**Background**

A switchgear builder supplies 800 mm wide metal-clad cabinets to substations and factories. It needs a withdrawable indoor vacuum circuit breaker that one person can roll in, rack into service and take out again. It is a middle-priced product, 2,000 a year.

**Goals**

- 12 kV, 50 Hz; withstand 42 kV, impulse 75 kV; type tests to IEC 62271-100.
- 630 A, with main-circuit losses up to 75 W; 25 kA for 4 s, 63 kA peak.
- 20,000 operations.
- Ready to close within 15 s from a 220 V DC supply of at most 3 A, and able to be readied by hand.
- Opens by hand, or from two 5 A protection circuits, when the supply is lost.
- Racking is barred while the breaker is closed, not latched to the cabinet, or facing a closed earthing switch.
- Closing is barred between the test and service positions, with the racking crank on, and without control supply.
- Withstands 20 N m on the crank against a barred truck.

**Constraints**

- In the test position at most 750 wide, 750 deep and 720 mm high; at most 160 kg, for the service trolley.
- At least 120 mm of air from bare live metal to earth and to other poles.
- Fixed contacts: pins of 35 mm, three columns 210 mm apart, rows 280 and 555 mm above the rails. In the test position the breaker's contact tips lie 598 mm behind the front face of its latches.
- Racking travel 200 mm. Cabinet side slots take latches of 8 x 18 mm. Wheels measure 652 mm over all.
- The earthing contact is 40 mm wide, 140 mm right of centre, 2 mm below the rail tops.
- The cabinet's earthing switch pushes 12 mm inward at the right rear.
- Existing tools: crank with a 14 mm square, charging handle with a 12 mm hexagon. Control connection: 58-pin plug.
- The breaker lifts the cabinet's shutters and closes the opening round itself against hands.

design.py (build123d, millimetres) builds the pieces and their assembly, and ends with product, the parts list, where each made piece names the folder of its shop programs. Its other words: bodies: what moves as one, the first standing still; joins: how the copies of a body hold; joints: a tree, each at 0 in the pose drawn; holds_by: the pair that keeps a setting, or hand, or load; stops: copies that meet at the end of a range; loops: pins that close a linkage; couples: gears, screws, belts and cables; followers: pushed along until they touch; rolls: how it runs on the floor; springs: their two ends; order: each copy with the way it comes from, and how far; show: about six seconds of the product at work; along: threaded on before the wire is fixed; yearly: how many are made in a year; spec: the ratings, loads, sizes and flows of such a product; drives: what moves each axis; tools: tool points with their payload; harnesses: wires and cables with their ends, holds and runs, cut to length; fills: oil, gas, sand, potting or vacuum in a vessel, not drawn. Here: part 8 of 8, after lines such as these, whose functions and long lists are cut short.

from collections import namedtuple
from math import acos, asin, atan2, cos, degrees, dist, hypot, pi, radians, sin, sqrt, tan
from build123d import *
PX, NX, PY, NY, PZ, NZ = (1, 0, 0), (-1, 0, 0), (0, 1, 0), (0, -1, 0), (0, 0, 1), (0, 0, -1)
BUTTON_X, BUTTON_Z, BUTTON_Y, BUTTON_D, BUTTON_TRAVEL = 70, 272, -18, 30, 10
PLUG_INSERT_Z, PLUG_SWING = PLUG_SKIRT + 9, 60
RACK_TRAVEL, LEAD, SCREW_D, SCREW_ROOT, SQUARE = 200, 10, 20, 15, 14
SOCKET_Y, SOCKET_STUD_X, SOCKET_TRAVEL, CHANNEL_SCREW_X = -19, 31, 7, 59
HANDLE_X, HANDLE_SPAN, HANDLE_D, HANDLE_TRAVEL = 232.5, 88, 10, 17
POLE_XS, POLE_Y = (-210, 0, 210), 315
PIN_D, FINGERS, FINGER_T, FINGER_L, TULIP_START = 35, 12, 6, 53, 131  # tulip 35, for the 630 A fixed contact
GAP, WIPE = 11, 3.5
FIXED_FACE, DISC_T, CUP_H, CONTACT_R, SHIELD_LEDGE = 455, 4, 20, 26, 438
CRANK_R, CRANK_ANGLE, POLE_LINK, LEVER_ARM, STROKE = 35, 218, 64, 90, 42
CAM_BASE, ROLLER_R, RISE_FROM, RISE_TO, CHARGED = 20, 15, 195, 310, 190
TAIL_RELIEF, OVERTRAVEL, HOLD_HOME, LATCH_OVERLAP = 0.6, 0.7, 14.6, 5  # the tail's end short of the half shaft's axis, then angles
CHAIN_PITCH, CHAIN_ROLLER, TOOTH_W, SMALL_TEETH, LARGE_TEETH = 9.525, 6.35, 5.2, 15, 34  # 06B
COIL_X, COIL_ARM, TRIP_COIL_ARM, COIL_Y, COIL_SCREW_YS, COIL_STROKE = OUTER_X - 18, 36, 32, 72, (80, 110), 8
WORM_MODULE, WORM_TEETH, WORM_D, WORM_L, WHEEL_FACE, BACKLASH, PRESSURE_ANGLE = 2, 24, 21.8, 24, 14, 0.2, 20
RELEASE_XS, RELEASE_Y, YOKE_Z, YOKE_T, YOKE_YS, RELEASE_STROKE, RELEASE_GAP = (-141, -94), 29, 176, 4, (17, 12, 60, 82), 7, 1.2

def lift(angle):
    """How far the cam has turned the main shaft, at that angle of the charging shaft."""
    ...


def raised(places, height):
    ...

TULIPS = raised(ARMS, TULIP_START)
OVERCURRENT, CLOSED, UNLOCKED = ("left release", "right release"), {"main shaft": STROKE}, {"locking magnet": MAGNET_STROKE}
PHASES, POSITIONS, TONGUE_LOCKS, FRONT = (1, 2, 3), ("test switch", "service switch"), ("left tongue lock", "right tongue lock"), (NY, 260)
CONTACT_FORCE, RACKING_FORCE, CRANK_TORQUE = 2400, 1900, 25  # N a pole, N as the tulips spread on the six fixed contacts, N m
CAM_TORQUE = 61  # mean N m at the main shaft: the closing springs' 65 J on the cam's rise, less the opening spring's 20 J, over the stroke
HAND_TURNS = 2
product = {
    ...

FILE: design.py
    "show": [
        {"move": {"left handle": HANDLE_TRAVEL, "right handle": HANDLE_TRAVEL, "plug lever": PLUG_SWING}, "seconds": 0.3},
        {"move": {"left handle": 0, "right handle": 0, "plug lever": 0, **UNLOCKED}, "seconds": 0.3},
        {"move": {"socket plate": SOCKET_TRAVEL}, "seconds": 0.2},
        {"move": {"racking screw": 360 * RACK_TRAVEL / LEAD, "roll": RACK_TRAVEL}, "seconds": 1.5, "steady": True},
        {"move": {"hand shaft": 360 * HAND_TURNS, "charging shaft": 360 * HAND_TURNS / WORM_TEETH * SMALL_TEETH / LARGE_TEETH, "socket plate": 0}, "seconds": 0.6, "steady": True},
        {"move": {"charging shaft": CHARGED}, "seconds": 1.2, "steady": True},
        {"move": {"close button": BUTTON_TRAVEL, "closing coil": COIL_STROKE}, "seconds": 0.3},
        *[{"move": {"charging shaft": angle, "main shaft": lift(angle + 2)}, "seconds": 0.06, "steady": True} for angle in (*[RISE_FROM - 2 + (RISE_TO - RISE_FROM) * k / 10 for k in range(11)], 360)],
        {"move": {"close button": 0, "closing coil": 0, "main shaft": STROKE - OVERTRAVEL}, "seconds": 0.4},
        {"move": {"open button": BUTTON_TRAVEL, "trip coil": COIL_STROKE, **dict.fromkeys(OVERCURRENT, RELEASE_STROKE)}, "seconds": 0.3},
        {"move": {"main shaft": 0}, "seconds": 0.3},
        {"move": {"open button": 0, "trip coil": 0, **dict.fromkeys(OVERCURRENT, 0)}, "seconds": 0.3},
    ],
    "spec": {"grams": 120000, "size": [680, 670, 643], "volts": 12000, "amps": 630, "hz": 50, "ka": 25, "bil_kv": 75, "watts_lost": 60, "cooling": "AN",
             "work": [{"drive": "racking screw", "by": "arm", "out": "beam", "travel": RACK_TRAVEL, "newtons": RACKING_FORCE, "rated": 1000 * CRANK_TORQUE},
                      {"drive": "main shaft", "by": "spring", "out": "plunger 2", "travel": GAP + WIPE, "newtons": CONTACT_FORCE, "rated": 1000 * CAM_TORQUE / len(PHASES)}],
             "loads": [{"joint": "racking screw", "newton_metres": CRANK_TORQUE},
                       *[{"on": f"Contact disc-{2 * k}", "newtons": CONTACT_FORCE, "way": PZ, "at": [x, POLE_Y, FIXED_FACE]} for k, x in zip(PHASES, POLE_XS)]],
             "mates": [[f"Tulip finger-{FINGERS * k + 1}", "tulip 35", place.position, PY] for k, place in enumerate(raised(TULIPS, FINGER_L))],
             "swap": {"pull": NY, "grip": "Handle-2", "release": "right handle", "live": False, "tools": True}},
}
